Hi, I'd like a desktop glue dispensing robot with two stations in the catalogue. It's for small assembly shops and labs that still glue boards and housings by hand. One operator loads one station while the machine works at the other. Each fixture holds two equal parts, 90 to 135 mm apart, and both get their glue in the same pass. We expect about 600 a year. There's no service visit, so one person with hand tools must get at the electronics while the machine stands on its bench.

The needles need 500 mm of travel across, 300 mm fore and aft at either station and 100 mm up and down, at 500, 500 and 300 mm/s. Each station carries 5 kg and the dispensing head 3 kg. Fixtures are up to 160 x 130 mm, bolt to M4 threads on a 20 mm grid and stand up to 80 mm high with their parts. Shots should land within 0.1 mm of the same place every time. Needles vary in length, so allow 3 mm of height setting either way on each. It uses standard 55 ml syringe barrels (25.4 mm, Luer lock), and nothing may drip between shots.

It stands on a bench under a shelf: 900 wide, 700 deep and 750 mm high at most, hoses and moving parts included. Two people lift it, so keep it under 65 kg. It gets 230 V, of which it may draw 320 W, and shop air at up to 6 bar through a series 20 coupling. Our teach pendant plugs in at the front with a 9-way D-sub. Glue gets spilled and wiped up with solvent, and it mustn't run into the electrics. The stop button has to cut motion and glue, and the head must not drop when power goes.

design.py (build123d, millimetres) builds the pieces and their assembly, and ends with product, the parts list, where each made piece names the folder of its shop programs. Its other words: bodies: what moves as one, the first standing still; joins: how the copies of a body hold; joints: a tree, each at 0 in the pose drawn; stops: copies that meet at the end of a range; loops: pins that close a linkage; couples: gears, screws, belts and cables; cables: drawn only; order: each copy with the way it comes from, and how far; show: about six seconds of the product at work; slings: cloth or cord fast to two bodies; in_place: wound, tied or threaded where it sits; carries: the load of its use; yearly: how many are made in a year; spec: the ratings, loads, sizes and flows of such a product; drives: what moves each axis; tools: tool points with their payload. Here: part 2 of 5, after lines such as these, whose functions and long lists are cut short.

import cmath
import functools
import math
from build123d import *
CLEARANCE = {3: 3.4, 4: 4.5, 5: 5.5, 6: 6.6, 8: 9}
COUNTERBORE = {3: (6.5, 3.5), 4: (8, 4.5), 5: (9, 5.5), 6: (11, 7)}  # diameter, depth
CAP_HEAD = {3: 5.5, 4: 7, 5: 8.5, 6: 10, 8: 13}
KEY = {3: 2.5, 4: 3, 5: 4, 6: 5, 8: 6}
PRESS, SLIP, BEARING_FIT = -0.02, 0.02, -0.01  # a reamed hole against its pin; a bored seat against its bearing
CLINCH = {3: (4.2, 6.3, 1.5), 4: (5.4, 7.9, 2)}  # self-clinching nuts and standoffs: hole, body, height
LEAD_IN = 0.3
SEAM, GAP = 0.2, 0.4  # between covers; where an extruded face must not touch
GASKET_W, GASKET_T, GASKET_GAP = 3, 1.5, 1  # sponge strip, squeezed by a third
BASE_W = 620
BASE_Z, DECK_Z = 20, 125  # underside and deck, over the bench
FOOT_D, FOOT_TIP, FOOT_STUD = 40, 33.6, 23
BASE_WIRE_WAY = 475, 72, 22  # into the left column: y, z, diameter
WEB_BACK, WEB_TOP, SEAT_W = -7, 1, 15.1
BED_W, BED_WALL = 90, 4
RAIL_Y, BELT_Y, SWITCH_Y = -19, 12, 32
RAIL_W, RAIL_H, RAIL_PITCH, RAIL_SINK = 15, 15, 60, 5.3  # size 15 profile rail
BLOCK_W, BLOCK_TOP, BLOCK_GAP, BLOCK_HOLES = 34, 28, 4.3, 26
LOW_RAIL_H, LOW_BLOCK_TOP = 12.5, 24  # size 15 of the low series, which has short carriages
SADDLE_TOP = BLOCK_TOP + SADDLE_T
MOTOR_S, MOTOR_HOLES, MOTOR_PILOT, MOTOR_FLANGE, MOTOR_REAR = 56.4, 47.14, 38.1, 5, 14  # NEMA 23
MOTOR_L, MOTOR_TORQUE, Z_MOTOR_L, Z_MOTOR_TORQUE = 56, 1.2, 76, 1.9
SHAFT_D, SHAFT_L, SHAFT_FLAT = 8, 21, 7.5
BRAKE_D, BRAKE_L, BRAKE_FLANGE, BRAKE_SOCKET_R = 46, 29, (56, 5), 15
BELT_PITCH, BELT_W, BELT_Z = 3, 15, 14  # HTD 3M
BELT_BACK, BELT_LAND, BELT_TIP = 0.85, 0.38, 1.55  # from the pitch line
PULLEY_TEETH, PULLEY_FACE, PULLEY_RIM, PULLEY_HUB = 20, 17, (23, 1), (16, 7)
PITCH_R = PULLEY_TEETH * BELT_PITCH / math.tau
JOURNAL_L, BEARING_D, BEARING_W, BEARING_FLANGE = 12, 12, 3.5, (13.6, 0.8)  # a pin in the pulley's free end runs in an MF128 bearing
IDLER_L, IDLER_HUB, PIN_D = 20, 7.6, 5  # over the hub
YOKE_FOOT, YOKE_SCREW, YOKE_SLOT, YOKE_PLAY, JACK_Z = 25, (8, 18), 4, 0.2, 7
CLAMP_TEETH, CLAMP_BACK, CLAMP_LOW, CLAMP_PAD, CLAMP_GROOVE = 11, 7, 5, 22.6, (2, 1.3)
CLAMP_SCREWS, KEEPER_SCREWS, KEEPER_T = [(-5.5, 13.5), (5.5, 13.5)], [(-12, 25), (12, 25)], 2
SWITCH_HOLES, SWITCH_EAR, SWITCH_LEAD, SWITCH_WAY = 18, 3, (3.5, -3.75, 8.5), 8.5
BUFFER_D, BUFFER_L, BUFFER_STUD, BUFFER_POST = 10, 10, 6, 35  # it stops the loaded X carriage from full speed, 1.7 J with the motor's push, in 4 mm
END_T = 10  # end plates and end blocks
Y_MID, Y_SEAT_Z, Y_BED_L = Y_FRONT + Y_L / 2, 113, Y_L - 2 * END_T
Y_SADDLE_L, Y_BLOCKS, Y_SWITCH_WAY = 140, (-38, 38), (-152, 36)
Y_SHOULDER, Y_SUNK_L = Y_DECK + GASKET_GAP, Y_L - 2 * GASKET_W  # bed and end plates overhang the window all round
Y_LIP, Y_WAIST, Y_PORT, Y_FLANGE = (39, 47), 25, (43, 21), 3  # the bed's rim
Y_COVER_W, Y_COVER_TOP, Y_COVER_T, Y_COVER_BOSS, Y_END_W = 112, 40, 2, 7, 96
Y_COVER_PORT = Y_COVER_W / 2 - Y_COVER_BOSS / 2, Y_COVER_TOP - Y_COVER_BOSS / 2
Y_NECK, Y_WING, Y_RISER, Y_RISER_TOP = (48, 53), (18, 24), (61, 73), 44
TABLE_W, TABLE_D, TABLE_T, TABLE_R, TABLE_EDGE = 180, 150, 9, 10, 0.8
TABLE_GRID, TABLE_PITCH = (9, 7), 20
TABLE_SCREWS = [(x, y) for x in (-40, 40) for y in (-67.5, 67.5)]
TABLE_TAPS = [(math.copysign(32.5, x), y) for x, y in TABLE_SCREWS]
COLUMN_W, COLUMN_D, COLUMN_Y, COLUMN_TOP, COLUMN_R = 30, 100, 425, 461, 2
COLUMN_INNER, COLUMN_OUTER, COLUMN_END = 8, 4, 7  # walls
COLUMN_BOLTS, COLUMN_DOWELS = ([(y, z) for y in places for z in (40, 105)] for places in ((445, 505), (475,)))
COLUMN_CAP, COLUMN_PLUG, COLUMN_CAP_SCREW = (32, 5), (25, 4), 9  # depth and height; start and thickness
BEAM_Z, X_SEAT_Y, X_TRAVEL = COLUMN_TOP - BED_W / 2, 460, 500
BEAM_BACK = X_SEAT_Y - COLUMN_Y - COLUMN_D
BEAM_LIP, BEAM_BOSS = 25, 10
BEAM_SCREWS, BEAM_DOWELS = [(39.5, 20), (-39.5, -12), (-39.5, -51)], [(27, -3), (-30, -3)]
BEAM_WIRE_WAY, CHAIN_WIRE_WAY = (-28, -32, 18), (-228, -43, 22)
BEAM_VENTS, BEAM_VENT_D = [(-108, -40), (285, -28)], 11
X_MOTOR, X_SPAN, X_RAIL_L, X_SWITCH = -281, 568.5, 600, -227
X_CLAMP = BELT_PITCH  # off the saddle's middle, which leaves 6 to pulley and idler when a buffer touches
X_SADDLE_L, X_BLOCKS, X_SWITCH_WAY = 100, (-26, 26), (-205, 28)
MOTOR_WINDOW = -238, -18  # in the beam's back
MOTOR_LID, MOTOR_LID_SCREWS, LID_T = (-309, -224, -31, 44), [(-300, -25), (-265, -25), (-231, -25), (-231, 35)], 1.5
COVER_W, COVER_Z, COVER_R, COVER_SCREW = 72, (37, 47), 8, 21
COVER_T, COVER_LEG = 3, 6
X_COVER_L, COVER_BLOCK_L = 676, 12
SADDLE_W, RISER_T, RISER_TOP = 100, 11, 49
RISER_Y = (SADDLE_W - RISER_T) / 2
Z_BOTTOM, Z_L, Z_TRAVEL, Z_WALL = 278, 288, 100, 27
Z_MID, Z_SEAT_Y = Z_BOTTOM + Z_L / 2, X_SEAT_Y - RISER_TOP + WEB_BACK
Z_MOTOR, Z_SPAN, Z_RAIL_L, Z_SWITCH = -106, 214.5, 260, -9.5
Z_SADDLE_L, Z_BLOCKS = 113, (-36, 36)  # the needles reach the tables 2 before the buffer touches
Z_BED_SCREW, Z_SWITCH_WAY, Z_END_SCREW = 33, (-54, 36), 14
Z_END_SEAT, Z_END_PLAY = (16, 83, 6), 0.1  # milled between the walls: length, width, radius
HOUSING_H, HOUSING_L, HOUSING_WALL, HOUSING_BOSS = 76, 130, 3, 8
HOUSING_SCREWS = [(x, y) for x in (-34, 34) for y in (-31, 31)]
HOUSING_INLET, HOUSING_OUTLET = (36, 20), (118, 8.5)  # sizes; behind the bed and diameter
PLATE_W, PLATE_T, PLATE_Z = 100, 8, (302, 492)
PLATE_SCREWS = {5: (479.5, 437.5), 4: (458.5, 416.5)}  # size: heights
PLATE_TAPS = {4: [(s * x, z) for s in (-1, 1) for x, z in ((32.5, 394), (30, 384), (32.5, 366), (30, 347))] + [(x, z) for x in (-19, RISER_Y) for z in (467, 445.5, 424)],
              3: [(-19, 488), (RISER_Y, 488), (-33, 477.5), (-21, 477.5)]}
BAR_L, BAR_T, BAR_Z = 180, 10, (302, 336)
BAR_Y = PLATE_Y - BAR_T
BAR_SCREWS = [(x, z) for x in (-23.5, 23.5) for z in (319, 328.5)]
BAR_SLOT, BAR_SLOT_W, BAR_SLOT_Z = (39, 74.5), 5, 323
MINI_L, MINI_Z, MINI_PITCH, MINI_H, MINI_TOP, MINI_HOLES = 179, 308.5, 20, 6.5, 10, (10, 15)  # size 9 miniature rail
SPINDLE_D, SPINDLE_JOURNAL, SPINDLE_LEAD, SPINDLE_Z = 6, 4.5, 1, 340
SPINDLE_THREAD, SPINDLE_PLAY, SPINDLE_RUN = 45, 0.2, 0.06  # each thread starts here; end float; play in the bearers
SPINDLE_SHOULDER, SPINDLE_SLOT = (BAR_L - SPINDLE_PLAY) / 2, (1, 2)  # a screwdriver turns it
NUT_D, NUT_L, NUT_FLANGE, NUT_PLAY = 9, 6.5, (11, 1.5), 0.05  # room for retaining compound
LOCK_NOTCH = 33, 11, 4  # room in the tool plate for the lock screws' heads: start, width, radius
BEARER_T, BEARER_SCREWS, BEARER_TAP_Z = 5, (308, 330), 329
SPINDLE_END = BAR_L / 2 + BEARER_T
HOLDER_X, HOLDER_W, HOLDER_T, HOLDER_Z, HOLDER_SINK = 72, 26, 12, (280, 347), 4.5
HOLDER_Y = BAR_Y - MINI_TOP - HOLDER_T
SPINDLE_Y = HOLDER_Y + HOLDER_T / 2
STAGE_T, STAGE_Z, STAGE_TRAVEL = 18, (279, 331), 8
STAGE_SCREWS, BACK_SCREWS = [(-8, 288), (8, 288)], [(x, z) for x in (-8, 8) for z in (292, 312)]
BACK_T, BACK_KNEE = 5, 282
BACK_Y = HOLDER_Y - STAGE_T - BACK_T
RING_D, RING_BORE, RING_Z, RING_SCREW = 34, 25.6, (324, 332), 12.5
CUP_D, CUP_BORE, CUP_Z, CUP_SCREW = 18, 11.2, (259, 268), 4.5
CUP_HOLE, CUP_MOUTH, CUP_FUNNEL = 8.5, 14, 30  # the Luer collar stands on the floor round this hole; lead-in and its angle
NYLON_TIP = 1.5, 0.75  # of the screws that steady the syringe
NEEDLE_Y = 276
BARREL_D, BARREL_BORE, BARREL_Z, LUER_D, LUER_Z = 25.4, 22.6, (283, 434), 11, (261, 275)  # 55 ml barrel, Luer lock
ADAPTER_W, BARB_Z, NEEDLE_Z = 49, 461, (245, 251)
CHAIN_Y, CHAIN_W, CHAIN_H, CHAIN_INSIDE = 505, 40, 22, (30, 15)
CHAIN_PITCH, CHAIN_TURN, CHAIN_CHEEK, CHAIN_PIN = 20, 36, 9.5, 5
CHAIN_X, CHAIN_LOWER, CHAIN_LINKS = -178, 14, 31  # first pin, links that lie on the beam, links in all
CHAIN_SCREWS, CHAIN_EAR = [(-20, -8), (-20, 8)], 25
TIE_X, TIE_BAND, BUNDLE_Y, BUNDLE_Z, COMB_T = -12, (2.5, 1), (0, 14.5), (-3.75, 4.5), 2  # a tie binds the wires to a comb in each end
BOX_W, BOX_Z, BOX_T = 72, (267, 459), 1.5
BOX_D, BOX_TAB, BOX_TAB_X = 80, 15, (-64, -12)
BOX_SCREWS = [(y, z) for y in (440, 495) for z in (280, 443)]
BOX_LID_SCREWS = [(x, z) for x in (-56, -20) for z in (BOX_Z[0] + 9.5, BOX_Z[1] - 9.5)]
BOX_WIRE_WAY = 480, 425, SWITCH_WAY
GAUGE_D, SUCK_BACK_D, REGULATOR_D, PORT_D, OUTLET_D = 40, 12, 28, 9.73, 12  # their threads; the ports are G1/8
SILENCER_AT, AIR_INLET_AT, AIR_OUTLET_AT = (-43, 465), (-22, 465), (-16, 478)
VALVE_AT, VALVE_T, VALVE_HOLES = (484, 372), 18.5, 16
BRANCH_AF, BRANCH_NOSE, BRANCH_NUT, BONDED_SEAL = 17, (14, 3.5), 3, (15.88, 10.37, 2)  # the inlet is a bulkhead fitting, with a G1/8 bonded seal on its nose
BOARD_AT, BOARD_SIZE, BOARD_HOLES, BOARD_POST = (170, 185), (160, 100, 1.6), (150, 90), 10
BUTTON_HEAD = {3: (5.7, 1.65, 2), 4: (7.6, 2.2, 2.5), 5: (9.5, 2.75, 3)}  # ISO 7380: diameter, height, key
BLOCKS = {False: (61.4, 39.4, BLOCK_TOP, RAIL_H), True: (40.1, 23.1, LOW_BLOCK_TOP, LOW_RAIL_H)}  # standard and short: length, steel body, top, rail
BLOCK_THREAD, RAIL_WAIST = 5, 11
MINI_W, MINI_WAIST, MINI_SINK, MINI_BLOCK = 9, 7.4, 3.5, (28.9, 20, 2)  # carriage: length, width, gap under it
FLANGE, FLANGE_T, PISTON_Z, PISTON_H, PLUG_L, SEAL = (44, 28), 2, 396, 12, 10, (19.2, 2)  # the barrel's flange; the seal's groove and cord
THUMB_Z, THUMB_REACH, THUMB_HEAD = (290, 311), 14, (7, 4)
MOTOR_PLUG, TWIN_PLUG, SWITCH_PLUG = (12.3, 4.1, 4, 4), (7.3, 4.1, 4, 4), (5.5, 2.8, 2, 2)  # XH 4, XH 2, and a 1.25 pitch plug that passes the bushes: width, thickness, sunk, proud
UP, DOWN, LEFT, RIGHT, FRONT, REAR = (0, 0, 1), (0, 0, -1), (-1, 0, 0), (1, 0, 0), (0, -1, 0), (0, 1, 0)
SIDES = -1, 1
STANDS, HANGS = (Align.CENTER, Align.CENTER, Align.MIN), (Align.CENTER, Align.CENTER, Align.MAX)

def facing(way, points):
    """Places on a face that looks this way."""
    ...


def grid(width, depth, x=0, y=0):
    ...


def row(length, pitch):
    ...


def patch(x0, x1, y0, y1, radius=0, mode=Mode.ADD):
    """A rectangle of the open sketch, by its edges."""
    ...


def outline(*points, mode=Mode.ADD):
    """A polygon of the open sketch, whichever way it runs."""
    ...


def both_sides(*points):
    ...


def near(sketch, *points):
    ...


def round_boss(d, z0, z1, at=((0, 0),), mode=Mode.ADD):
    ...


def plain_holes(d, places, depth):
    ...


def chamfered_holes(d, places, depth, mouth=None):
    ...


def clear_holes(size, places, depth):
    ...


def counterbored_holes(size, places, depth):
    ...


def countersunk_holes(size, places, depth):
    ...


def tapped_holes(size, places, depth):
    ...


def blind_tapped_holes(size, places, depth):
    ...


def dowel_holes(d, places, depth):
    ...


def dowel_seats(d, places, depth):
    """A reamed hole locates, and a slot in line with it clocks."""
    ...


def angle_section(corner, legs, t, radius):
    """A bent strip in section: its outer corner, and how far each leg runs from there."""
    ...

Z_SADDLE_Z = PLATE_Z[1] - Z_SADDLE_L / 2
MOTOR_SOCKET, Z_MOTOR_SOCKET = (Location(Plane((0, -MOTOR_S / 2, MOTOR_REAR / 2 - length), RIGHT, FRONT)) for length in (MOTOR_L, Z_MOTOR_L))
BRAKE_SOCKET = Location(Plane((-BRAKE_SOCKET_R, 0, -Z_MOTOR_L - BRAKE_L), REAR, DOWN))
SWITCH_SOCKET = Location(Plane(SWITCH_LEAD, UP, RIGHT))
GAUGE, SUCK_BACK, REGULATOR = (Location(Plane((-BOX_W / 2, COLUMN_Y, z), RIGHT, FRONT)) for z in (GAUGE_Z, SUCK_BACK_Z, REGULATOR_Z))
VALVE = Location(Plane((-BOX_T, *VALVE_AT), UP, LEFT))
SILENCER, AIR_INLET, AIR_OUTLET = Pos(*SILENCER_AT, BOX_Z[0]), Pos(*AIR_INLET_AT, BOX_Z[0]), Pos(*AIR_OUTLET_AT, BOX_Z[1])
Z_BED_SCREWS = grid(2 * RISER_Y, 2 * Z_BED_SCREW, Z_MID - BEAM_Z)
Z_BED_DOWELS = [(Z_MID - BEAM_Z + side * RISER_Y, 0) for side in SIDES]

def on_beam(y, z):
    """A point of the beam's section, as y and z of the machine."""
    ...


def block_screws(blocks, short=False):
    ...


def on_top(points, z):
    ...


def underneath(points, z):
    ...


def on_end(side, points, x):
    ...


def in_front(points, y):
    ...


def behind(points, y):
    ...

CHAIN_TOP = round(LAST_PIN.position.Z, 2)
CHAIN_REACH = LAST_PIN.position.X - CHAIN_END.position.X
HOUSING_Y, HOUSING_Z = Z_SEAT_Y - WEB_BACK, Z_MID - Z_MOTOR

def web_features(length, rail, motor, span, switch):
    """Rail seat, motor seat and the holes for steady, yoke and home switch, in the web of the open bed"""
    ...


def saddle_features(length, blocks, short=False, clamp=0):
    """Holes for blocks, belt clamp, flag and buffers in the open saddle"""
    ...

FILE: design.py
def y_cover_section():
    half, t, boss = Y_COVER_W / 2, Y_COVER_T, Y_COVER_BOSS
    with BuildSketch() as section:
        outline(*both_sides((half, Y_COVER_TOP), (half, Y_WAIST), (half - t, Y_WAIST), (half - t, Y_COVER_TOP - boss), (half - boss, Y_COVER_TOP - boss), (half - boss, Y_COVER_TOP - t)))
        fillet(near(section, *both_sides((half, Y_COVER_TOP))), 2)
    return section.sketch


def make_y_cover():
    with BuildPart() as cover:
        with BuildSketch(Plane.YZ):
            add(y_cover_section())
        extrude(amount=Y_BED_L / 2, both=True)
        for side in SIDES:
            blind_tapped_holes(3, on_end(side, both_sides(Y_COVER_PORT), side * Y_BED_L / 2), 7.5)
    return cover.part


def y_end_outline():
    wide, narrow = Y_COVER_W / 2, Y_END_W / 2
    with BuildSketch(Plane.YZ) as shape:
        outline(*both_sides((narrow, WEB_BACK), (narrow, Y_WAIST), (wide, Y_WAIST), (wide, Y_COVER_TOP)))
        fillet(near(shape, *both_sides((narrow, Y_WAIST))), 4.5)
        fillet(near(shape, *both_sides((wide, Y_WAIST), (wide, Y_COVER_TOP))), 2)
    return shape.sketch


def make_y_end_plate():
    with BuildPart() as plate:
        extrude(y_end_outline(), amount=END_T)
        with BuildSketch(Plane.XY.offset(Y_SHOULDER)):  # the shoulder for the gasket
            patch(0, END_T, -Y_END_W / 2, Y_END_W / 2)
            patch(0, END_T - GASKET_W, -BED_W / 2, BED_W / 2, mode=Mode.SUBTRACT)
        extrude(amount=WEB_BACK - Y_SHOULDER, mode=Mode.SUBTRACT)
        counterbored_holes(4, on_end(1, both_sides(Y_PORT), END_T), END_T)
        counterbored_holes(4, on_end(1, [(BELT_Y, JACK_Z)], END_T - GASKET_W), END_T)
        clear_holes(3, on_end(1, both_sides(Y_COVER_PORT), END_T), END_T)
    return plate.part


def y_saddle_section():
    step = Y_COVER_TOP - Y_COVER_BOSS - 1
    with BuildSketch() as section:  # it dips under the cover's edges and rises outside them
        outline(*both_sides((Y_NECK[0], BLOCK_TOP), (Y_NECK[0], Y_WING[0]), (Y_RISER[1], Y_WING[0]), (Y_RISER[1], Y_RISER_TOP), (Y_RISER[0], Y_RISER_TOP), (Y_RISER[0], Y_WING[1]),
                            (Y_NECK[1], Y_WING[1]), (Y_NECK[1], step), (Y_NECK[0], step), (Y_NECK[0], SADDLE_TOP)))
        fillet(near(section, *both_sides((Y_RISER[1], Y_WING[0]), (Y_RISER[0], Y_WING[1]), (Y_NECK[0], BLOCK_TOP))), 1)
    return section.sketch


def make_y_saddle():
    with BuildPart() as saddle:
        with BuildSketch(Plane.YZ):
            add(y_saddle_section())
        extrude(amount=Y_SADDLE_L / 2, both=True)
        saddle_features(Y_SADDLE_L, Y_BLOCKS)
        blind_tapped_holes(4, on_top(TABLE_SCREWS, Y_RISER_TOP), 9)
    return saddle.part


def make_table():
    with BuildPart() as table:
        with BuildSketch():
            RectangleRounded(TABLE_D, TABLE_W, TABLE_R)
        extrude(amount=TABLE_T)
        chamfer(table.edges().group_by(Axis.Z)[-1], TABLE_EDGE)
        with GridLocations(TABLE_PITCH, TABLE_PITCH, *TABLE_GRID[::-1]):
            Hole(4 / 2)  # M4, for fixtures
        tapped_holes(4, on_top(TABLE_TAPS, TABLE_T), TABLE_T)
        counterbored_holes(4, on_top(TABLE_SCREWS, TABLE_T), TABLE_T)
    return table.part


# ---------------------------------------------------------------- Gantry and X axis
def column_section(side):
    """Origin at the front of the inner face."""
    with BuildSketch() as section:
        patch(0, side * COLUMN_W, 0, COLUMN_D, COLUMN_R)
        patch(side * COLUMN_INNER, side * (COLUMN_W - COLUMN_OUTER), COLUMN_END, COLUMN_D - COLUMN_END, COLUMN_R, Mode.SUBTRACT)
    return section.sketch


def column(side):
    own = lambda points: [(y - COLUMN_Y, z) for y, z in points]
    inner, outer = lambda points: on_end(-side, own(points), 0), lambda points: on_end(side, own(points), side * COLUMN_W)
    beam_screws, jack = [on_beam(*point) for point in BEAM_SCREWS], [on_beam(BELT_Y, JACK_Z)]
    with BuildPart() as post:
        with BuildSketch(Plane.XY.offset(BASE_Z)):
            add(column_section(side))
        extrude(amount=COLUMN_TOP - BASE_Z)
        clear_holes(8, inner(COLUMN_BOLTS), COLUMN_INNER)
        clear_holes(5, inner(beam_screws), COLUMN_INNER)
        dowel_seats(4 + SLIP, inner([on_beam(*point) for point in BEAM_DOWELS]), COLUMN_INNER)
        dowel_seats(6 + SLIP, inner(COLUMN_DOWELS), COLUMN_INNER)
        plain_holes(CAP_HEAD[8] + 1, outer(COLUMN_BOLTS), COLUMN_OUTER)  # screws and driver pass the outer wall
        plain_holes(CAP_HEAD[5] + 0.5, outer(beam_screws), COLUMN_OUTER + COLUMN_R)
        tapped_holes(3, in_front([(side * (X_COVER_L - COVER_BLOCK_L - BASE_W) / 2, BEAM_Z + s * COVER_SCREW) for s in SIDES], 0), COLUMN_END)
        blind_tapped_holes(3, on_top([(side * COLUMN_W / 2 + s * COLUMN_CAP_SCREW, COLUMN_END / 2) for s in SIDES], COLUMN_TOP), 6.5)
        if side < 0:
            chamfered_holes(BASE_WIRE_WAY[2], inner([BASE_WIRE_WAY[:2]]), COLUMN_INNER)
            chamfered_holes(BEAM_WIRE_WAY[2], inner([on_beam(*BEAM_WIRE_WAY[:2])]), COLUMN_INNER)
            chamfered_holes(BOX_WIRE_WAY[2] + 0.5, outer([BOX_WIRE_WAY[:2]]), COLUMN_OUTER)
            tapped_holes(4, outer(BOX_SCREWS), COLUMN_OUTER)
        else:
            clear_holes(4, inner(jack), COLUMN_INNER)
            plain_holes(CAP_HEAD[4] + 0.5, outer(jack), COLUMN_OUTER)
    return post.part


def make_left_column():
    return column(-1)


def make_right_column():
    return column(1)


def column_cap(side):
    """The rear part lies flush in the column, so that the chain can roll over it."""
    with BuildPart() as cap:
        with BuildSketch():
            patch(0, side * COLUMN_W, 0, COLUMN_CAP[0], COLUMN_R)
        extrude(amount=COLUMN_CAP[1])
        with BuildSketch():
            patch(side * (COLUMN_INNER + GAP), side * (COLUMN_W - COLUMN_OUTER - GAP), COLUMN_PLUG[0], COLUMN_D - COLUMN_END - GAP, COLUMN_R)
        extrude(amount=-COLUMN_PLUG[1])
        clear_holes(3, on_top([(side * COLUMN_W / 2 + s * COLUMN_CAP_SCREW, COLUMN_END / 2) for s in SIDES], COLUMN_CAP[1]), COLUMN_CAP[1])
    return cap.part


def make_left_column_cap():
    return column_cap(-1)


def make_right_column_cap():
    return column_cap(1)


def beam_section():
    half, inside = BED_W / 2, BED_W / 2 - BED_WALL
    with BuildSketch() as section:
        patch(-half, half, BEAM_BACK, BEAM_LIP, 1.5)
        patch(-inside, inside, WEB_TOP, BEAM_LIP, mode=Mode.SUBTRACT)
        patch(-inside, inside, BEAM_BACK + BED_WALL, WEB_BACK, mode=Mode.SUBTRACT)
        for y, z in BEAM_SCREWS:  # screw bosses
            patch(math.copysign(half - BEAM_BOSS, y), math.copysign(inside, y), z - BEAM_BOSS / 2, z + BEAM_BOSS / 2)
        patch(-inside, BEAM_BOSS - half, BEAM_BACK + BED_WALL, BEAM_SCREWS[2][1])
    return section.sketch


def make_beam():
    half = BED_W / 2
    with BuildPart() as beam:
        with BuildSketch(Plane.YZ):
            add(beam_section())
        extrude(amount=BASE_W / 2, both=True)
        web_features(BASE_W, X_RAIL_L, X_MOTOR, X_SPAN, X_SWITCH)
        chamfered_holes(SWITCH_WAY, on_top([X_SWITCH_WAY], WEB_TOP), WEB_TOP - WEB_BACK)
        with BuildSketch(Plane.XY.offset(BEAM_BACK)):  # the motor goes in here
            patch(-BASE_W, MOTOR_WINDOW[0], MOTOR_WINDOW[1], half - BED_WALL, 5)
        extrude(amount=BED_WALL, mode=Mode.SUBTRACT)
        tapped_holes(3, underneath(MOTOR_LID_SCREWS, BEAM_BACK), BED_WALL)
        chamfered_holes(CHAIN_WIRE_WAY[2], behind([CHAIN_WIRE_WAY[:2]], half), BED_WALL)
        tapped_holes(3, behind([(CHAIN_X + x, X_SEAT_Y - CHAIN_Y - y) for x, y in CHAIN_SCREWS], half), BED_WALL)
        plain_holes(BEAM_VENT_D, in_front(BEAM_VENTS, -half), BED_WALL)
        for side in SIDES:
            blind_tapped_holes(5, on_end(side, BEAM_SCREWS, side * BASE_W / 2), 13.5)
            dowel_holes(4 + PRESS, on_end(side, BEAM_DOWELS, side * BASE_W / 2), 8)
    return beam.part


def make_motor_lid():
    with BuildPart() as lid:
        with BuildSketch(Plane.XY.offset(BEAM_BACK)):
            patch(*MOTOR_LID, 3)
        extrude(amount=-LID_T)
        clear_holes(3, on_top(MOTOR_LID_SCREWS, BEAM_BACK), LID_T)
    return lid.part


def cover_room(low, play=0):
    """The inside of the X and Z covers, from this height up."""
    half, top = COVER_W / 2 - COVER_LEG - play, COVER_Z[1] - COVER_T
    with BuildSketch() as room:
        patch(-half, half, low, top)
        fillet(near(room, *both_sides((half, top))), COVER_R - COVER_T)
    return room.sketch


def cover_section():
    with BuildSketch() as section:
        patch(-COVER_W / 2, COVER_W / 2, *COVER_Z)
        fillet(near(section, *both_sides((COVER_W / 2, COVER_Z[1]))), COVER_R)
        add(cover_room(COVER_Z[0]), mode=Mode.SUBTRACT)
    return section.sketch


def cover(length, block):
    with BuildPart() as strip:
        with BuildSketch(Plane.YZ):
            add(cover_section())
        extrude(amount=length / 2, both=True)
        countersunk_holes(3, on_top(grid(length - block, 2 * COVER_SCREW), COVER_Z[1]), COVER_T)
    return strip.part


def make_x_cover():
    return cover(X_COVER_L, COVER_BLOCK_L)


def make_cover_block():
    with BuildPart() as block:
        with BuildSketch(Plane.YZ):
            add(cover_room(X_SEAT_Y - COLUMN_Y, GAP))
        extrude(amount=COVER_BLOCK_L / 2, both=True)
        clear_holes(3, on_top([(0, side * COVER_SCREW) for side in SIDES], COVER_Z[1] - COVER_T), COLUMN_W)
    return block.part


def saddle_section():
    half = SADDLE_W / 2
    with BuildSketch() as section:
        outline(*both_sides((half, BLOCK_TOP), (half, RISER_TOP), (half - RISER_T, RISER_TOP), (half - RISER_T, SADDLE_TOP)))
        fillet(near(section, *both_sides((half, BLOCK_TOP), (half - RISER_T, SADDLE_TOP))), 1)
        patch(RAIL_Y - BLOCK_W / 2, RAIL_Y + BLOCK_W / 2, LOW_BLOCK_TOP, BLOCK_TOP)  # a pad reaches down to the low carriages
    return section.sketch


def make_x_saddle():
    with BuildPart() as saddle:
        with BuildSketch(Plane.YZ):
            add(saddle_section())
        extrude(amount=X_SADDLE_L / 2, both=True)
        saddle_features(X_SADDLE_L, X_BLOCKS, short=True, clamp=X_CLAMP)
        blind_tapped_holes(5, on_top(grid(2 * Z_BED_SCREW, 2 * RISER_Y), RISER_TOP), 10)
        dowel_holes(5 + PRESS, on_top([(0, side * RISER_Y) for side in SIDES], RISER_TOP), 9)
    return saddle.part


# ---------------------------------------------------------------- Z axis
def z_bed_section():
    half = BED_W / 2
    with BuildSketch() as section:
        patch(-half, half, WEB_BACK, Z_WALL, 1)
        patch(BED_WALL - half, half - BED_WALL, WEB_TOP, Z_WALL, mode=Mode.SUBTRACT)
    return section.sketch


def make_z_bed():
    web = WEB_TOP - WEB_BACK
    with BuildPart() as bed:
        with BuildSketch(Plane.YZ):
            add(z_bed_section())
        extrude(amount=Z_L / 2, both=True)
        with BuildSketch(Plane.XY.offset(WEB_TOP)), GridLocations(Z_L, 0, 2, 1):  # seats of the end blocks
            RectangleRounded(2 * Z_END_SEAT[0], *Z_END_SEAT[1:])
        extrude(amount=Z_WALL, mode=Mode.SUBTRACT)
        web_features(Z_L, Z_RAIL_L, Z_MOTOR, Z_SPAN, Z_SWITCH)
        chamfered_holes(SWITCH_WAY, underneath([Z_SWITCH_WAY], WEB_BACK), web)
        clear_holes(5, on_top(Z_BED_SCREWS, WEB_TOP), web)
        clear_holes(5, on_top([(Z_MID - BEAM_Z - y, X_CLAMP + x) for x, y in CLAMP_SCREWS], WEB_TOP), web)  # a key reaches the X belt's clamp through these
        dowel_seats(5 + SLIP, underneath(Z_BED_DOWELS, WEB_BACK), web)
        countersunk_holes(3, on_top([(Z_MOTOR + x, y) for x, y in HOUSING_SCREWS], WEB_TOP), web)
        ends = [(side * (Z_L - END_T) / 2, Z_END_SCREW) for side in SIDES]
        countersunk_holes(3, in_front(ends, -BED_W / 2) + behind(ends, BED_W / 2), BED_WALL)
    return bed.part


def make_z_end_block():
    half, shoulder, nose = (Z_END_SEAT[1] - Z_END_PLAY) / 2, COVER_Z[0] - 3, COVER_W / 2 - COVER_LEG - GAP
    with BuildPart() as block:
        with BuildSketch(Plane.YZ) as shape:
            patch(-half, half, WEB_TOP, shoulder)
            add(cover_room(shoulder, GAP))
            fillet(near(shape, *both_sides((nose, shoulder))), 3.2)
            chamfer(near(shape, *both_sides((half, WEB_TOP))), 0.5)
        extrude(amount=END_T / 2, both=True)
        counterbored_holes(4, on_end(1, [(BELT_Y, JACK_Z)], END_T / 2), END_T)
        blind_tapped_holes(3, on_top([(0, side * COVER_SCREW) for side in SIDES], COVER_Z[1] - COVER_T), 7)
        blind_tapped_holes(3, in_front([(0, Z_END_SCREW)], -half) + behind([(0, Z_END_SCREW)], half), 8)
    return block.part


def make_z_cover():
    return cover(Z_L, END_T)


def make_z_saddle():
    with BuildPart() as saddle:
        with BuildSketch(Plane.YZ):
            add(saddle_section())
        extrude(amount=Z_SADDLE_L / 2, both=True)
        saddle_features(Z_SADDLE_L, Z_BLOCKS, short=True)
        for size, heights in PLATE_SCREWS.items():
            blind_tapped_holes(size, on_top([(Z_SADDLE_Z - z, side * RISER_Y) for z in heights for side in SIDES], RISER_TOP), 11)
    return saddle.part


def housing_section():
    with BuildSketch() as section:
        RectangleRounded(HOUSING_H, BED_W, 2)
        RectangleRounded(HOUSING_H - 2 * HOUSING_WALL, BED_W - 2 * HOUSING_WALL, 1, mode=Mode.SUBTRACT)
        with Locations(*HOUSING_SCREWS):  # screw bosses
            RectangleRounded(HOUSING_BOSS, HOUSING_BOSS, 2)
    return section.sketch


def make_motor_housing():
    with BuildPart() as housing:
        with BuildSketch():
            add(housing_section())
        extrude(amount=-HOUSING_L)
        with BuildSketch(Plane.XZ.offset(-BED_W / 2)):  # the chain's wires come in here
            with Locations((HOUSING_Z - CHAIN_TOP, HOUSING_Y - CHAIN_Y)):
                RectangleRounded(*HOUSING_INLET[::-1], 3)
        extrude(amount=HOUSING_WALL, mode=Mode.SUBTRACT)
        tapped_holes(3, behind([(HOUSING_Z - CHAIN_TOP, HOUSING_Y - CHAIN_Y + side * CHAIN_EAR) for side in SIDES], BED_W / 2), HOUSING_WALL)
        chamfered_holes(HOUSING_OUTLET[1], in_front([(HOUSING_Z - CHAIN_TOP, -HOUSING_OUTLET[0])], -BED_W / 2), HOUSING_WALL)
        blind_tapped_holes(3, on_top(HOUSING_SCREWS, 0) + underneath(HOUSING_SCREWS, -HOUSING_L), 9)
    return housing.part


def make_housing_lid():
    with BuildPart() as lid:
        with BuildSketch():
            RectangleRounded(HOUSING_H, BED_W, 2)
        extrude(amount=-LID_T)
        clear_holes(3, on_top(HOUSING_SCREWS, 0), LID_T)
    return lid.part


# ---------------------------------------------------------------- Head
def plate_outline():
    with BuildSketch(Plane.XZ) as shape:
        patch(-PLATE_W / 2, PLATE_W / 2, *PLATE_Z, 1)
    return shape.sketch


def make_tool_plate():
    start, width, radius = LOCK_NOTCH
    with BuildPart() as plate:
        extrude(plate_outline(), amount=-PLATE_T)
        with BuildSketch(Plane.XZ):
            for side in SIDES:
                patch(side * start, side * PLATE_W, BAR_SLOT_Z - width / 2, BAR_SLOT_Z + width / 2, radius)
        extrude(amount=-PLATE_T, mode=Mode.SUBTRACT)
        for size, heights in PLATE_SCREWS.items():
            counterbored_holes(size, in_front([(side * RISER_Y, z) for z in heights for side in SIDES], 0), PLATE_T)
        for size, points in PLATE_TAPS.items():
            tapped_holes(size, in_front(points, 0), PLATE_T)
        tapped_holes(4, in_front(BAR_SCREWS, 0), PLATE_T)
    return plate.part


def make_crossbar():
    with BuildPart() as bar:
        with BuildSketch(Plane.XZ):
            patch(-BAR_L / 2, BAR_L / 2, *BAR_Z)
            with Locations(*both_sides((sum(BAR_SLOT) / 2, BAR_SLOT_Z))):
                SlotCenterToCenter(BAR_SLOT[1] - BAR_SLOT[0], BAR_SLOT_W, mode=Mode.SUBTRACT)
        extrude(amount=-BAR_T)
        counterbored_holes(4, in_front(BAR_SCREWS, 0), BAR_T)
        tapped_holes(3, in_front([(x, MINI_Z) for x in row(MINI_L - MINI_PITCH, MINI_PITCH)], 0), BAR_T)
        for side in SIDES:
            blind_tapped_holes(3, on_end(side, [(BAR_T / 2, z) for z in BEARER_SCREWS], side * BAR_L / 2), 6.5)
    return bar.part

def make_spindle_bearer():
    with BuildPart() as bearer:
        with BuildSketch(Plane.YZ):
            patch(HOLDER_Y - BAR_Y, BAR_T, BAR_Z[0], HOLDER_Z[1], 2)
        extrude(amount=BEARER_T / 2, both=True)
        clear_holes(3, on_end(1, [(BAR_T / 2, z) for z in BEARER_SCREWS], BEARER_T / 2), BEARER_T)
        chamfered_holes(SPINDLE_JOURNAL, on_end(1, [(SPINDLE_Y - BAR_Y, SPINDLE_Z)], BEARER_T / 2), BEARER_T)
        tapped_holes(3, in_front([(0, SPINDLE_Z)], HOLDER_Y - BAR_Y), HOLDER_T / 2)
        blind_tapped_holes(3, in_front([(0, BEARER_TAP_Z)], HOLDER_Y - BAR_Y), 6)
    return bearer.part


def make_spacing_spindle():
    """M6, left-hand at the left end and right-hand at the right. The nuts pass over the journals."""
    with BuildPart() as spindle:
        round_boss(SPINDLE_D, -SPINDLE_SHOULDER, SPINDLE_SHOULDER)
        chamfer(spindle.edges().filter_by(GeomType.CIRCLE), LEAD_IN)
        round_boss(SPINDLE_JOURNAL - SPINDLE_RUN, -SPINDLE_END, SPINDLE_END)
        ends = spindle.edges().filter_by(GeomType.CIRCLE).group_by(Axis.Z)
        chamfer(ends[0] + ends[-1], LEAD_IN)
        with BuildSketch(Plane.YZ), Locations((0, SPINDLE_END)):
            SlotOverall(2 * SPINDLE_SLOT[1], SPINDLE_SLOT[0], rotation=90)
        extrude(amount=SPINDLE_D, both=True, mode=Mode.SUBTRACT)
    return spindle.part


def spindle_nut():
    """Origin under the flange"""
    with BuildPart() as nut:
        round_boss(NUT_D - NUT_PLAY, -NUT_L, 0)
        chamfer(nut.edges().group_by(Axis.Z)[0], LEAD_IN)
        round_boss(NUT_FLANGE[0], 0, NUT_FLANGE[1])
        Hole(SPINDLE_D / 2)
    return nut.part


def make_left_spindle_nut():
    return spindle_nut()


def make_right_spindle_nut():
    return spindle_nut()


def make_holder_block():
    with BuildPart() as block:
        with BuildSketch(Plane.XZ):
            patch(-HOLDER_W / 2, HOLDER_W / 2, *HOLDER_Z, 1)
        extrude(amount=-HOLDER_T)
        clear_holes(3, in_front(grid(*MINI_HOLES, 0, MINI_Z), 0), HOLDER_T)
        plain_holes(COUNTERBORE[3][0], in_front(grid(*MINI_HOLES, 0, MINI_Z), 0), HOLDER_SINK)
        clear_holes(3, behind(STAGE_SCREWS, HOLDER_T), HOLDER_T)
        tapped_holes(4, in_front([(0, BAR_SLOT_Z)], 0), HOLDER_T)
        chamfered_holes(NUT_D, on_end(1, [(HOLDER_T / 2, SPINDLE_Z)], HOLDER_W / 2), HOLDER_W)
    return block.part


def make_holder_plate():
    with BuildPart() as plate:
        with BuildSketch(Plane.XZ):
            outline(*both_sides((CUP_D / 2, CUP_Z[0]), (RING_D / 2, BACK_KNEE), (RING_D / 2, RING_Z[1] + 1)))
        extrude(amount=-BACK_T)
        countersunk_holes(3, in_front(BACK_SCREWS, 0), BACK_T)
        countersunk_holes(3, behind(both_sides((RING_SCREW, sum(RING_Z) / 2), (CUP_SCREW, sum(CUP_Z) / 2)), BACK_T), BACK_T)
    return plate.part


def eye(d, heights, screw, pinch):
    """A D-shaped blank about the syringe's axis, with two screws in its back and screws that steady the syringe."""
    back, middle = BACK_Y - NEEDLE_Y, sum(heights) / 2
    with BuildPart() as ring:
        with BuildSketch(Plane.XY.offset(heights[0])):
            patch(-d / 2, d / 2, 0, back)
            with BuildLine():
                Line(CenterArc((0, 0), d / 2, 180, 180) @ 1, (-d / 2, 0))
            make_face()
        extrude(amount=heights[1] - heights[0])
        blind_tapped_holes(3, behind(both_sides((screw, middle)), back), 6)
        for way in pinch:
            tapped_holes(3, facing(way, [Vector(way) * d / 2 + (0, 0, middle)]), d / 2)
    return ring.part


def make_barrel_ring():
    with BuildPart() as ring:
        add(eye(RING_D, RING_Z, RING_SCREW, (LEFT, FRONT)))
        chamfered_holes(RING_BORE, on_top([(0, 0)], RING_Z[1]), RING_Z[1] - RING_Z[0])
    return ring.part


def make_needle_cup():
    (low, high), mouth = CUP_Z, on_top([(0, 0)], CUP_Z[1])
    with BuildPart() as cup:
        add(eye(CUP_D, CUP_Z, CUP_SCREW, (LEFT, RIGHT)))
        plain_holes(CUP_HOLE, mouth, high - low)
        plain_holes(CUP_BORE, mouth, high - LUER_Z[0])  # seat of the Luer lock collar, ISO 80369-7
        with Locations(*mouth):
            Cone(CUP_BORE / 2, CUP_MOUTH / 2, (CUP_MOUTH - CUP_BORE) / 2 / math.tan(math.radians(CUP_FUNNEL)), align=HANGS, mode=Mode.SUBTRACT)
    return cup.part


# ---------------------------------------------------------------- Air box and controller
def make_air_box():
    (low, high), t, back = BOX_Z, BOX_T, COLUMN_Y + BOX_D - BOX_T
    root = 2 * t + 0.5  # a bend and its relief
    with BuildPart() as box:
        with BuildSketch(Plane.XY.offset(low + root)):  # front, and the wall on the column
            add(angle_section((0, COLUMN_Y), (-BOX_W, back - SEAM - COLUMN_Y), t, t))
        extrude(amount=high - low - 2 * root)
        for z, way in ((low, 1), (high, -1)):
            with BuildSketch(Plane.YZ.offset(-BOX_W)):  # bottom and top
                add(angle_section((COLUMN_Y, z), (BOX_D - t - root, way * 2 * root), t, t))
            extrude(amount=BOX_W - root)
            with BuildSketch(Plane.XY.offset(z)):
                patch(-BOX_W, 0, COLUMN_Y + root, back - root)
            extrude(amount=way * t)
            with BuildSketch(Plane.YZ.offset(BOX_TAB_X[0])):  # tabs for the lid
                add(angle_section((back, z), (-2 * root, way * BOX_TAB), t, t))
            extrude(amount=BOX_TAB_X[1] - BOX_TAB_X[0])
        for place, d in ((GAUGE, GAUGE_D), (SUCK_BACK, SUCK_BACK_D), (REGULATOR, REGULATOR_D), (AIR_OUTLET, OUTLET_D)):
            plain_holes(d + 0.4, [place], t)
        plain_holes(10, underneath([SILENCER_AT], low), t)
        plain_holes(BRANCH_NOSE[0] + 0.4, underneath([AIR_INLET_AT], low), t)
        clear_holes(4, on_end(1, BOX_SCREWS, 0), t)
        plain_holes(BOX_WIRE_WAY[2], on_end(1, [BOX_WIRE_WAY[:2]], 0), t)
        plain_holes(3, [VALVE * Pos(side * VALVE_HOLES / 2, 0, 0) for side in SIDES], t)  # self-clinching studs
        plain_holes(CLINCH[3][0], behind(BOX_LID_SCREWS, back), t)
    return box.part


def make_air_box_lid():
    (low, high), t = BOX_Z, BOX_T
    with BuildPart() as lid:
        with BuildSketch(Plane.XY.offset(low + t + SEAM)):
            add(angle_section((-BOX_W, COLUMN_Y + BOX_D), (BOX_W - SEAM, t + SEAM - BOX_D), t, t))
        extrude(amount=high - low - 2 * (t + SEAM))
        fillet(lid.edges().filter_by(Axis.X).group_by(Axis.Y)[0], t)  # clear of the box's bends
        clear_holes(3, behind(BOX_LID_SCREWS, COLUMN_Y + BOX_D), t)
    return lid.part


def make_controller_board():
    with BuildPart() as board:
        with BuildSketch():
            Rectangle(*BOARD_SIZE[:2])
            with GridLocations(*BOARD_HOLES, 2, 2):
                Circle(3.2 / 2, mode=Mode.SUBTRACT)
        extrude(amount=BOARD_SIZE[2])
    return board.part


# ---------------------------------------------------------------- Bought: fasteners
def hexagon(across, z0, z1, mode=Mode.ADD):
    with BuildSketch(Plane.XY.offset(z0)) as flats:
        RegularPolygon(across / 2, 6, major_radius=False)
    extrude(flats.sketch, amount=z1 - z0, mode=mode)


def brick(size, at=(0, 0, 0), mode=Mode.ADD):
    with Locations(at):
        Box(*size, align=STANDS, mode=mode)


def turned(*profile):
    """A solid of revolution about z, from its (radius, z) corners."""
    with BuildSketch(Plane.XZ) as section:
        outline(*profile)
    revolve(section.sketch, Axis.Z)


def size_of(standard):
    return [int(number) for number in standard.split()[1].lstrip("M").split("x")]


@functools.cache
def make_standard(standard):
    kind, (d, length, *_) = standard.split()[0], size_of(standard) + [0]
    with BuildPart() as part:
        if kind == "ISO4762":
            round_boss(d, -length, 0)
            round_boss(CAP_HEAD[d], 0, d)
            hexagon(KEY[d], d / 2, d, Mode.SUBTRACT)
        elif kind == "ISO7380":
            head, high, key = BUTTON_HEAD[d]
            round_boss(d, -length, 0)
            round_boss(head, 0, high)
            fillet(part.edges().group_by(Axis.Z)[-1], 0.85 * high)
            hexagon(key, high / 3, high, Mode.SUBTRACT)
        elif kind == "ISO10642":
            turned((0, 0), (1.12 * d, 0), (d / 2, -0.62 * d), (d / 2, -length), (0, -length))
            hexagon(BUTTON_HEAD[d][2], -0.4 * d, 0, Mode.SUBTRACT)
        elif kind == "ISO4017":
            round_boss(d, -length, 0)
            hexagon(CAP_HEAD[d], 0, 0.7 * d)
        elif kind == "SET":
            round_boss(d, -length, 0)
            round_boss(NYLON_TIP[0], -length - NYLON_TIP[1], -length)
            hexagon(d / 2, -d / 2, 0, Mode.SUBTRACT)
        elif kind == "THUMB":
            round_boss(d, -length, 0)
            round_boss(NYLON_TIP[0], -length - NYLON_TIP[1], -length)
            add(fluted(2 * d, 0, d, 16))
        elif kind == "POST":
            add(hexagon_post(length, d))
        elif kind == "ISO7089":
            round_boss(2 * d + 1, 0, d / 5)
            Hole((d + 0.3) / 2)
        elif kind == "ISO10511":
            hexagon(CAP_HEAD[d], 0, 0.8 * d)
            round_boss(CAP_HEAD[d] - 0.4, 0, d + 1)
            Hole(d / 2)
        elif kind == "ISO2338":
            round_boss(d, 0, length)
            chamfer(part.edges().filter_by(GeomType.CIRCLE), d / 10)
        elif kind == "ISO4032":
            hexagon(CAP_HEAD[d], 0, 0.8 * d)
            Hole(d / 2)
        elif kind == "STANDOFF":
            round_boss(CLINCH[d][0], 0, length)
            Hole(d / 2)
        elif kind == "CLINCH":
            round_boss(CLINCH[d][0], -0.9, 0)
            round_boss(CLINCH[d][1], 0, CLINCH[d][2])
            Hole(d / 2)
        elif kind == "STUD":
            round_boss(d, 0, length)
    return part.part


def ring(outside, bore, z0, z1):
    with BuildPart() as part:
        round_boss(outside, z0, z1)
        round_boss(bore, z0, z1, mode=Mode.SUBTRACT)
    return part.part


def panel_nut(across, bore, z0, z1):
    with BuildPart() as nut:
        hexagon(across, z0, z1)
        round_boss(bore, z0, z1, mode=Mode.SUBTRACT)
    return nut.part


def hexagon_post(length, size=3):
    """Male-female standoff, standing on its shoulder."""
    with BuildPart() as post:
        hexagon(CAP_HEAD[size], 0, length)
        round_boss(size, -BUFFER_STUD, 0)
        round_boss(size, max(0.5, length - BUFFER_STUD - 1), length, mode=Mode.SUBTRACT)
    return post.part


def keyed_plug(size):
    """Origin at the mouth of its socket."""
    width, thick, sunk, proud = size
    with BuildPart() as plug:
        brick((width, thick, sunk + proud), (0, 0, -sunk))
        brick((width / 4, thick / 4, sunk + proud), (0, thick / 2, -sunk))
    return plug.part


def plug_socket(size, place):
    add(place * keyed_plug(size), mode=Mode.SUBTRACT)


def gasket(length, width):
    """A strip round the inside of this rectangle, hanging from the face that it is stuck to."""
    with BuildPart() as strip:
        Box(length, width, GASKET_T, align=HANGS)
        if width > GASKET_W:
            Box(length - 2 * GASKET_W, width - 2 * GASKET_W, GASKET_T, align=HANGS, mode=Mode.SUBTRACT)
    return strip.part


def make_buffer_stud():
    with BuildPart() as stud:
        round_boss(BUFFER_D, 0, 1)
        round_boss(3, -BUFFER_STUD, 0)
    return stud.part


def make_buffer():
    with BuildPart() as rubber:
        round_boss(BUFFER_D, 1, BUFFER_L)
        fillet(rubber.edges().group_by(Axis.Z)[-1], 1)
    return rubber.part


def make_foot_stud():
    with BuildPart() as stud:
        round_boss(8, 0, FOOT_STUD)
        round_boss(FOOT_D - 2, -2, 0)
    return stud.part


def make_foot():
    with BuildPart() as foot:
        Cone(FOOT_TIP / 2, FOOT_D / 2, BASE_Z, align=HANGS)
        fillet(foot.edges().group_by(Axis.Z)[0], 2.4)
        round_boss(FOOT_D - 2, -2, 0, mode=Mode.SUBTRACT)
    return foot.part


# ---------------------------------------------------------------- Bought: guides and drives
def rail_section(width, height, waist, play=0):
    wide, narrow = width / 2 + play, waist / 2 + play
    with BuildSketch(Plane.YZ) as section:
        outline(*both_sides((wide, 0), (wide, 0.45 * height), (narrow, 0.58 * height), (narrow, 0.68 * height), (wide, 0.8 * height), (wide, height + play)))
    return section.sketch


def guide_rail(length, height=RAIL_H):
    with BuildPart() as rail:
        extrude(rail_section(RAIL_W, height, RAIL_WAIST), amount=length / 2, both=True)
        with Locations(*[(x, 0, height) for x in row(length, RAIL_PITCH)]):
            CounterBoreHole(CLEARANCE[4] / 2, 7.5 / 2, RAIL_SINK)
    return rail.part


def block_holes(short):
    return [(x, y - RAIL_Y) for x, y in block_screws([0], short)]


def guide_block(short=False):
    length, body, top, rail = BLOCKS[short]
    with BuildPart() as block:
        brick((body, BLOCK_W, top - BLOCK_GAP), (0, 0, BLOCK_GAP))
        brick((length, BLOCK_W - 1, top - BLOCK_GAP - 1), (0, 0, BLOCK_GAP))  # end caps with wipers
        extrude(rail_section(RAIL_W, rail, RAIL_WAIST, 0.1), amount=length, both=True, mode=Mode.SUBTRACT)
        tapped_holes(4, on_top(block_holes(short), top), BLOCK_THREAD)
    return block.part


def make_mini_rail():
    with BuildPart() as rail:
        extrude(rail_section(MINI_W, MINI_H, MINI_WAIST), amount=MINI_L / 2, both=True)
        with Locations(*[(x, 0, MINI_H) for x in row(MINI_L - MINI_PITCH, MINI_PITCH)]):
            CounterBoreHole(3.5 / 2, 6 / 2, MINI_SINK)
    return rail.part


def make_mini_block():
    length, width, gap = MINI_BLOCK
    with BuildPart() as block:
        brick((length - 10, width, MINI_TOP - gap), (0, 0, gap))
        brick((length, width - 0.6, MINI_TOP - gap - 0.4), (0, 0, gap))
        extrude(rail_section(MINI_W, MINI_H, MINI_WAIST, 0.1), amount=length, both=True, mode=Mode.SUBTRACT)
        tapped_holes(3, on_top(grid(*MINI_HOLES), MINI_TOP), 3)
    return block.part


def motor_section(flange=False):
    with BuildSketch() as section:
        Rectangle(MOTOR_S, MOTOR_S)
        chamfer(section.vertices(), 4)
        with PolarLocations(MOTOR_HOLES / math.sqrt(2), 4, 45):
            Circle(5.1 / 2 if flange else 4.8, mode=Mode.SUBTRACT)
            if not flange:  # room for screw heads and driver
                Rectangle(20, 9.6, align=(Align.MIN, Align.CENTER), mode=Mode.SUBTRACT)
    return section.sketch


def make_motor_caps(length=MOTOR_L, socket=MOTOR_SOCKET):
    with BuildPart() as caps:
        extrude(motor_section(flange=True), amount=-MOTOR_FLANGE)
        round_boss(MOTOR_PILOT, 0, 1.6)
        round_boss(SHAFT_D + 0.2, 1 - MOTOR_FLANGE, 1.6, mode=Mode.SUBTRACT)
        extrude(Pos(0, 0, -length) * motor_section(), amount=MOTOR_REAR)
        plug_socket(MOTOR_PLUG, socket)
    return caps.part


def make_motor_stator(length=MOTOR_L):
    with BuildPart() as stator:
        extrude(Pos(0, 0, -MOTOR_FLANGE) * motor_section(), amount=MOTOR_FLANGE + MOTOR_REAR - length)
    return stator.part


def make_motor_shaft():
    with BuildPart() as shaft:
        round_boss(SHAFT_D, 1.2 - MOTOR_FLANGE, SHAFT_L)
        chamfer(shaft.edges().group_by(Axis.Z)[-1], 0.5)
        brick((SHAFT_D, SHAFT_D, 15), (0, SHAFT_FLAT, SHAFT_L - 15), Mode.SUBTRACT)
    return shaft.part


def make_motor_brake():
    with BuildPart() as brake:
        round_boss(BRAKE_D, -Z_MOTOR_L - BRAKE_L, -Z_MOTOR_L)
        chamfer(brake.edges().group_by(Axis.Z)[0], 1)
        round_boss(BRAKE_FLANGE[0], -Z_MOTOR_L - BRAKE_FLANGE[1], -Z_MOTOR_L)
        plug_socket(TWIN_PLUG, BRAKE_SOCKET)
    return brake.part


def set_screw_seats():
    """One bears on the shaft, the other on its flat."""
    return [(way, Vector(way) * start + (0, 0, PULLEY_HUB[1] / 2)) for way, start in ((RIGHT, SHAFT_D / 2), (REAR, SHAFT_FLAT - SHAFT_D / 2))]


def toothed_wheel(low):
    """Teeth and rims of the open pulley, from this height up."""
    (rim, rim_t), outside = PULLEY_RIM, PITCH_R - BELT_LAND
    with BuildSketch(Plane.XY.offset(low + rim_t)) as teeth:
        Circle(outside)
        with PolarLocations(outside, PULLEY_TEETH):
            Rectangle(2 * CLAMP_GROOVE[1], CLAMP_GROOVE[0], mode=Mode.SUBTRACT)
    extrude(teeth.sketch, amount=PULLEY_FACE)
    for z in (low, low + rim_t + PULLEY_FACE):
        round_boss(rim, z, z + rim_t)


def make_idler():
    with BuildPart() as idler:
        toothed_wheel((IDLER_L - PULLEY_FACE) / 2 - PULLEY_RIM[1])
        Hole((IDLER_HUB + 0.1) / 2)
    return idler.part


def make_idler_hub():
    """The two inner rings with the spacer between them."""
    with BuildPart() as hub:
        round_boss(IDLER_HUB, 0, IDLER_L)
        Hole((PIN_D + SLIP) / 2)
        chamfer(hub.edges().filter_by(GeomType.CIRCLE), LEAD_IN)
    return hub.part


def make_outer_ring():
    with BuildPart() as outer:
        round_boss(BEARING_D, 0, BEARING_W)
        round_boss(BEARING_FLANGE[0], 0, BEARING_FLANGE[1])
        Hole((SHAFT_D + BEARING_D + 0.2) / 4)
    return outer.part


def make_journal():
    with BuildPart() as pin:
        round_boss(SHAFT_D, -JOURNAL_L, 0)
        chamfer(pin.edges().filter_by(GeomType.CIRCLE), LEAD_IN)
    return pin.part


def make_pulley():
    hub, hub_l = PULLEY_HUB
    with BuildPart() as pulley:
        toothed_wheel(hub_l)
        round_boss(hub, 0, hub_l)
        Hole(SHAFT_D / 2)
        for way, tip in set_screw_seats():
            tapped_holes(4, facing(way, [tip + Vector(way) * hub / 2]), hub / 2 + 1)
    return pulley.part


def make_set_screws():
    with BuildPart() as screws:
        for way, tip in set_screw_seats():
            with Locations(*facing(way, [tip])):
                Cylinder(4 / 2, 3.5, align=STANDS)
    return screws.part


def belt(span, phase):
    def point(along, out):
        turn, along = divmod(along, span + math.pi * PITCH_R)
        angle = max(0, along - span) / PITCH_R
        x, y = min(along, span) + (PITCH_R + out) * math.sin(angle), (PITCH_R + out) * math.cos(angle)
        return (span - x, -y) if turn % 2 else (x, y)

    tooth = (-0.9, -BELT_LAND), (-0.5, -BELT_TIP), (0.5, -BELT_TIP), (0.9, -BELT_LAND)
    with BuildPart() as loop:
        with BuildSketch(Plane.XY.offset(BELT_Z - BELT_W / 2 - WEB_BACK)):
            with Locations((span / 2, 0)):
                SlotCenterToCenter(span, 2 * (PITCH_R + BELT_BACK))
            outline(*[point(phase + k * BELT_PITCH + u, v) for k in range(round(2 * span / BELT_PITCH) + PULLEY_TEETH) for u, v in tooth], mode=Mode.SUBTRACT)
        extrude(amount=BELT_W)
    return loop.part


def make_home_switch():
    with BuildPart() as switch:
        with BuildSketch():
            RectangleRounded(SWITCH_HOLES + 8, 12, 2)
            with GridLocations(SWITCH_HOLES, 0, 2, 1):
                Circle(3.2 / 2, mode=Mode.SUBTRACT)
        extrude(amount=SWITCH_EAR)
        brick((2 * SWITCH_LEAD[0], 12, 13))
        brick((2 * SWITCH_LEAD[0], 3, 13), (0, 0, SWITCH_EAR + 1), Mode.SUBTRACT)  # the flag passes here
        plug_socket(SWITCH_PLUG, SWITCH_SOCKET)
    return switch.part


def chain_cheeks(inner, ends):
    """The joint of the open link at these pins: inner links carry the pins, outer links the eyes."""
    layers = CHAIN_INSIDE[0] / 2, (CHAIN_INSIDE[0] + CHAIN_W) / 4, CHAIN_W / 2
    own, other = (layers[:2], layers[1:]) if inner else (layers[1:], layers[:2])
    for side in SIDES:
        for (y0, y1), d, mode in ((other, 2 * CHAIN_CHEEK + 0.4, Mode.SUBTRACT), (own, 2 * CHAIN_CHEEK, Mode.ADD),
                                  (layers[1:], CHAIN_PIN, Mode.ADD) if inner else (own, CHAIN_PIN + 0.2, Mode.SUBTRACT)):
            with BuildSketch(Plane.XZ.offset(side * y0)) as discs:
                with Locations(*[(x, 0) for x in ends]):
                    Circle(d / 2)
            extrude(discs.sketch, amount=side * (y1 - y0), mode=mode)


def chain_link(inner):
    half, mitre = CHAIN_H / 2, CHAIN_H / 2 * math.tan(math.radians(CHAIN_TURN / 2 + 1))
    with BuildPart() as link:
        with BuildSketch(Plane.XZ):  # square ends keep it straight, mitred ones set the bend
            outline((0.2, -half), (CHAIN_PITCH - 0.2, -half), (CHAIN_PITCH, 0), (CHAIN_PITCH - mitre, half), (mitre, half), (0, 0))
        extrude(amount=CHAIN_W / 2, both=True)
        with Locations((CHAIN_PITCH / 2, 0, 0)):
            Box(CHAIN_PITCH, *CHAIN_INSIDE, mode=Mode.SUBTRACT)
            with GridLocations(CHAIN_PITCH, 0, 2, 1):
                Box(8, CHAIN_INSIDE[0], CHAIN_H, mode=Mode.SUBTRACT)
        chain_cheeks(inner, (0, CHAIN_PITCH))
    return link.part


def tie_comb(pin, up):
    """A bridge across the open chain end, with a tooth under or over the wires."""
    root = pin + TIE_X - TIE_BAND[0] / 2 - SEAM
    with BuildSketch(Plane.XY.offset(up * BUNDLE_Z[0])) as comb:
        patch(root - COMB_T, root, -CHAIN_W / 2, CHAIN_W / 2)
        patch(root, root + 2 * TIE_BAND[0], *BUNDLE_Y)
    extrude(comb.sketch, amount=-up * COMB_T)
    brick((TIE_BAND[0] + 2 * SEAM, TIE_BAND[1] + SEAM, CHAIN_H), (pin + TIE_X, BUNDLE_Y[1] + (TIE_BAND[1] + SEAM) / 2, -CHAIN_INSIDE[1] / 2), Mode.SUBTRACT)
    brick((COMB_T, COMB_T, COMB_T), (pin + TIE_X + (TIE_BAND[0] + COMB_T) / 2, BUNDLE_Y[0], up * (BUNDLE_Z[0] - COMB_T / 2) - COMB_T / 2))  # a barb keeps the tie on


def make_cable_tie():
    (band, t), width, height = TIE_BAND, BUNDLE_Y[1] - BUNDLE_Y[0], BUNDLE_Z[1] - BUNDLE_Z[0] + COMB_T
    with BuildPart() as tie:
        with BuildSketch(Plane.YZ):
            RectangleRounded(width + 2 * t, height + 2 * t, t)
            Rectangle(width, height, mode=Mode.SUBTRACT)
        extrude(amount=band / 2, both=True)
    return tie.part


def make_fixed_chain_end():
    length = -CHAIN_SCREWS[0][0] + 6
    with BuildPart() as end:
        brick((length, CHAIN_W, CHAIN_H), (-length / 2 - 0.2, 0, -CHAIN_H / 2))
        brick((2 * length + 1, CHAIN_INSIDE[0], CHAIN_H), (0, 0, 2 - CHAIN_H / 2), Mode.SUBTRACT)
        chain_cheeks(False, [0])
        tie_comb(0, 1)
        clear_holes(3, on_top(CHAIN_SCREWS, 0), CHAIN_H)
    return end.part


def make_moving_chain_end():
    """The last link swivels between its two tongues."""
    wall = (CHAIN_W - CHAIN_INSIDE[0]) / 4
    with BuildPart() as end:
        Box(3, 2 * CHAIN_EAR + 8, CHAIN_H, align=(Align.MIN, Align.CENTER, Align.CENTER))
        Box(CHAIN_REACH + TIE_X - TIE_BAND[0] / 2 - SEAM, CHAIN_W, CHAIN_H, align=(Align.MIN, Align.CENTER, Align.CENTER))
        Box(2 * CHAIN_REACH, *CHAIN_INSIDE, mode=Mode.SUBTRACT)
        tie_comb(CHAIN_REACH, -1)
        with BuildSketch(Plane.XZ.offset(CHAIN_W / 2 - wall), Plane.XZ.offset(-CHAIN_W / 2)):
            patch(0, CHAIN_REACH, -CHAIN_CHEEK / 2, CHAIN_CHEEK / 2)
            with Locations((CHAIN_REACH, 0)):
                Circle(CHAIN_CHEEK / 2)
                Circle(CHAIN_PIN / 2 + 0.05, mode=Mode.SUBTRACT)
        extrude(amount=wall)
        clear_holes(3, on_end(1, [(side * CHAIN_EAR, 0) for side in SIDES], 3), 3)
    return end.part


# ---------------------------------------------------------------- Bought: head
def dovetail(play=0):
    half = STAGE_T / 2
    with BuildSketch(Plane.XY.offset(STAGE_Z[0])) as section:
        outline(*both_sides((3 + play, half), (5 + play, half - 3.5 - play)))
    return section.sketch


def make_stage_base():
    """Origin at the back of the holder plate."""
    height = STAGE_Z[1] - STAGE_Z[0]
    with BuildPart() as base:
        brick((HOLDER_W, STAGE_T / 2, height), (0, STAGE_T * 3 / 4, STAGE_Z[0]))
        extrude(dovetail(), amount=height)
        tapped_holes(3, behind(STAGE_SCREWS, STAGE_T), 5)
    return base.part


def make_stage_table():
    height = STAGE_Z[1] - STAGE_Z[0]
    with BuildPart() as table:
        brick((HOLDER_W, STAGE_T / 2, height), (0, STAGE_T / 4, STAGE_Z[0]))
        extrude(dovetail(0.05), amount=height, mode=Mode.SUBTRACT)
        tapped_holes(3, in_front(BACK_SCREWS, 0), 5.5)
    return table.part


def make_stage_gib():
    with BuildPart() as gib:
        brick((1.5, STAGE_T / 3, STAGE_Z[1] - STAGE_Z[0]), (HOLDER_W / 2 + 0.75, STAGE_T / 3, STAGE_Z[0]))
    return gib.part


def make_stage_knobs():
    """The upper knob feeds the table, the lower one locks it."""
    with BuildPart() as knobs:
        with Locations(*on_end(1, [(STAGE_T * 3 / 4, z) for z in THUMB_Z], HOLDER_W / 2)):
            Cylinder(3 / 2, THUMB_REACH, align=STANDS)
            with Locations((0, 0, THUMB_REACH)):
                Cylinder(THUMB_HEAD[0] / 2, THUMB_HEAD[1], align=HANGS)
    return knobs.part


def make_stage_screws():
    """The heads of the screws that set the gib."""
    with BuildPart() as heads:
        seats = on_end(-1, [(STAGE_T * 3 / 4, z) for z in THUMB_Z], -HOLDER_W / 2 - 2.5)
        with Locations(*seats):
            Cylinder(4.5 / 2, 2.5, align=HANGS)
        plain_holes(2, seats, 1.5)
    return heads.part


def make_barrel():
    (low, top), (mouth, neck), r, bore = BARREL_Z, LUER_Z, BARREL_D / 2, BARREL_BORE / 2
    with BuildPart() as barrel:
        with BuildSketch(Plane.XY.offset(top)):
            Ellipse(FLANGE[0] / 2, FLANGE[1] / 2)
            Circle(bore, mode=Mode.SUBTRACT)
        extrude(amount=-FLANGE_T)
        turned((r, top), (r, low), (LUER_D / 2, neck), (LUER_D / 2, mouth), (4, mouth), (4, mouth + 8), (2, mouth + 8), (2, mouth - 2), (1, mouth - 2), (1, neck), (bore, low + 1), (bore, top))
    return barrel.part


def make_piston():
    r = BARREL_BORE / 2
    with BuildPart() as piston:
        turned((0, PISTON_Z - 6), (r, PISTON_Z), (r, PISTON_Z + PISTON_H), (r - 1, PISTON_Z + PISTON_H), (r - 1, PISTON_Z + 1), (0, PISTON_Z - 5))
    return piston.part


def make_needle():
    (tip, hub), mouth = NEEDLE_Z, LUER_Z[0]
    with BuildPart() as needle:  # Luer lock hub, 18 G
        turned((0.42, tip), (0.64, tip), (0.64, hub), (3, hub), (4, hub + 2), (4, mouth + 6), (2, mouth + 6), (2, mouth - 3), (0.42, mouth - 5))
    return needle.part
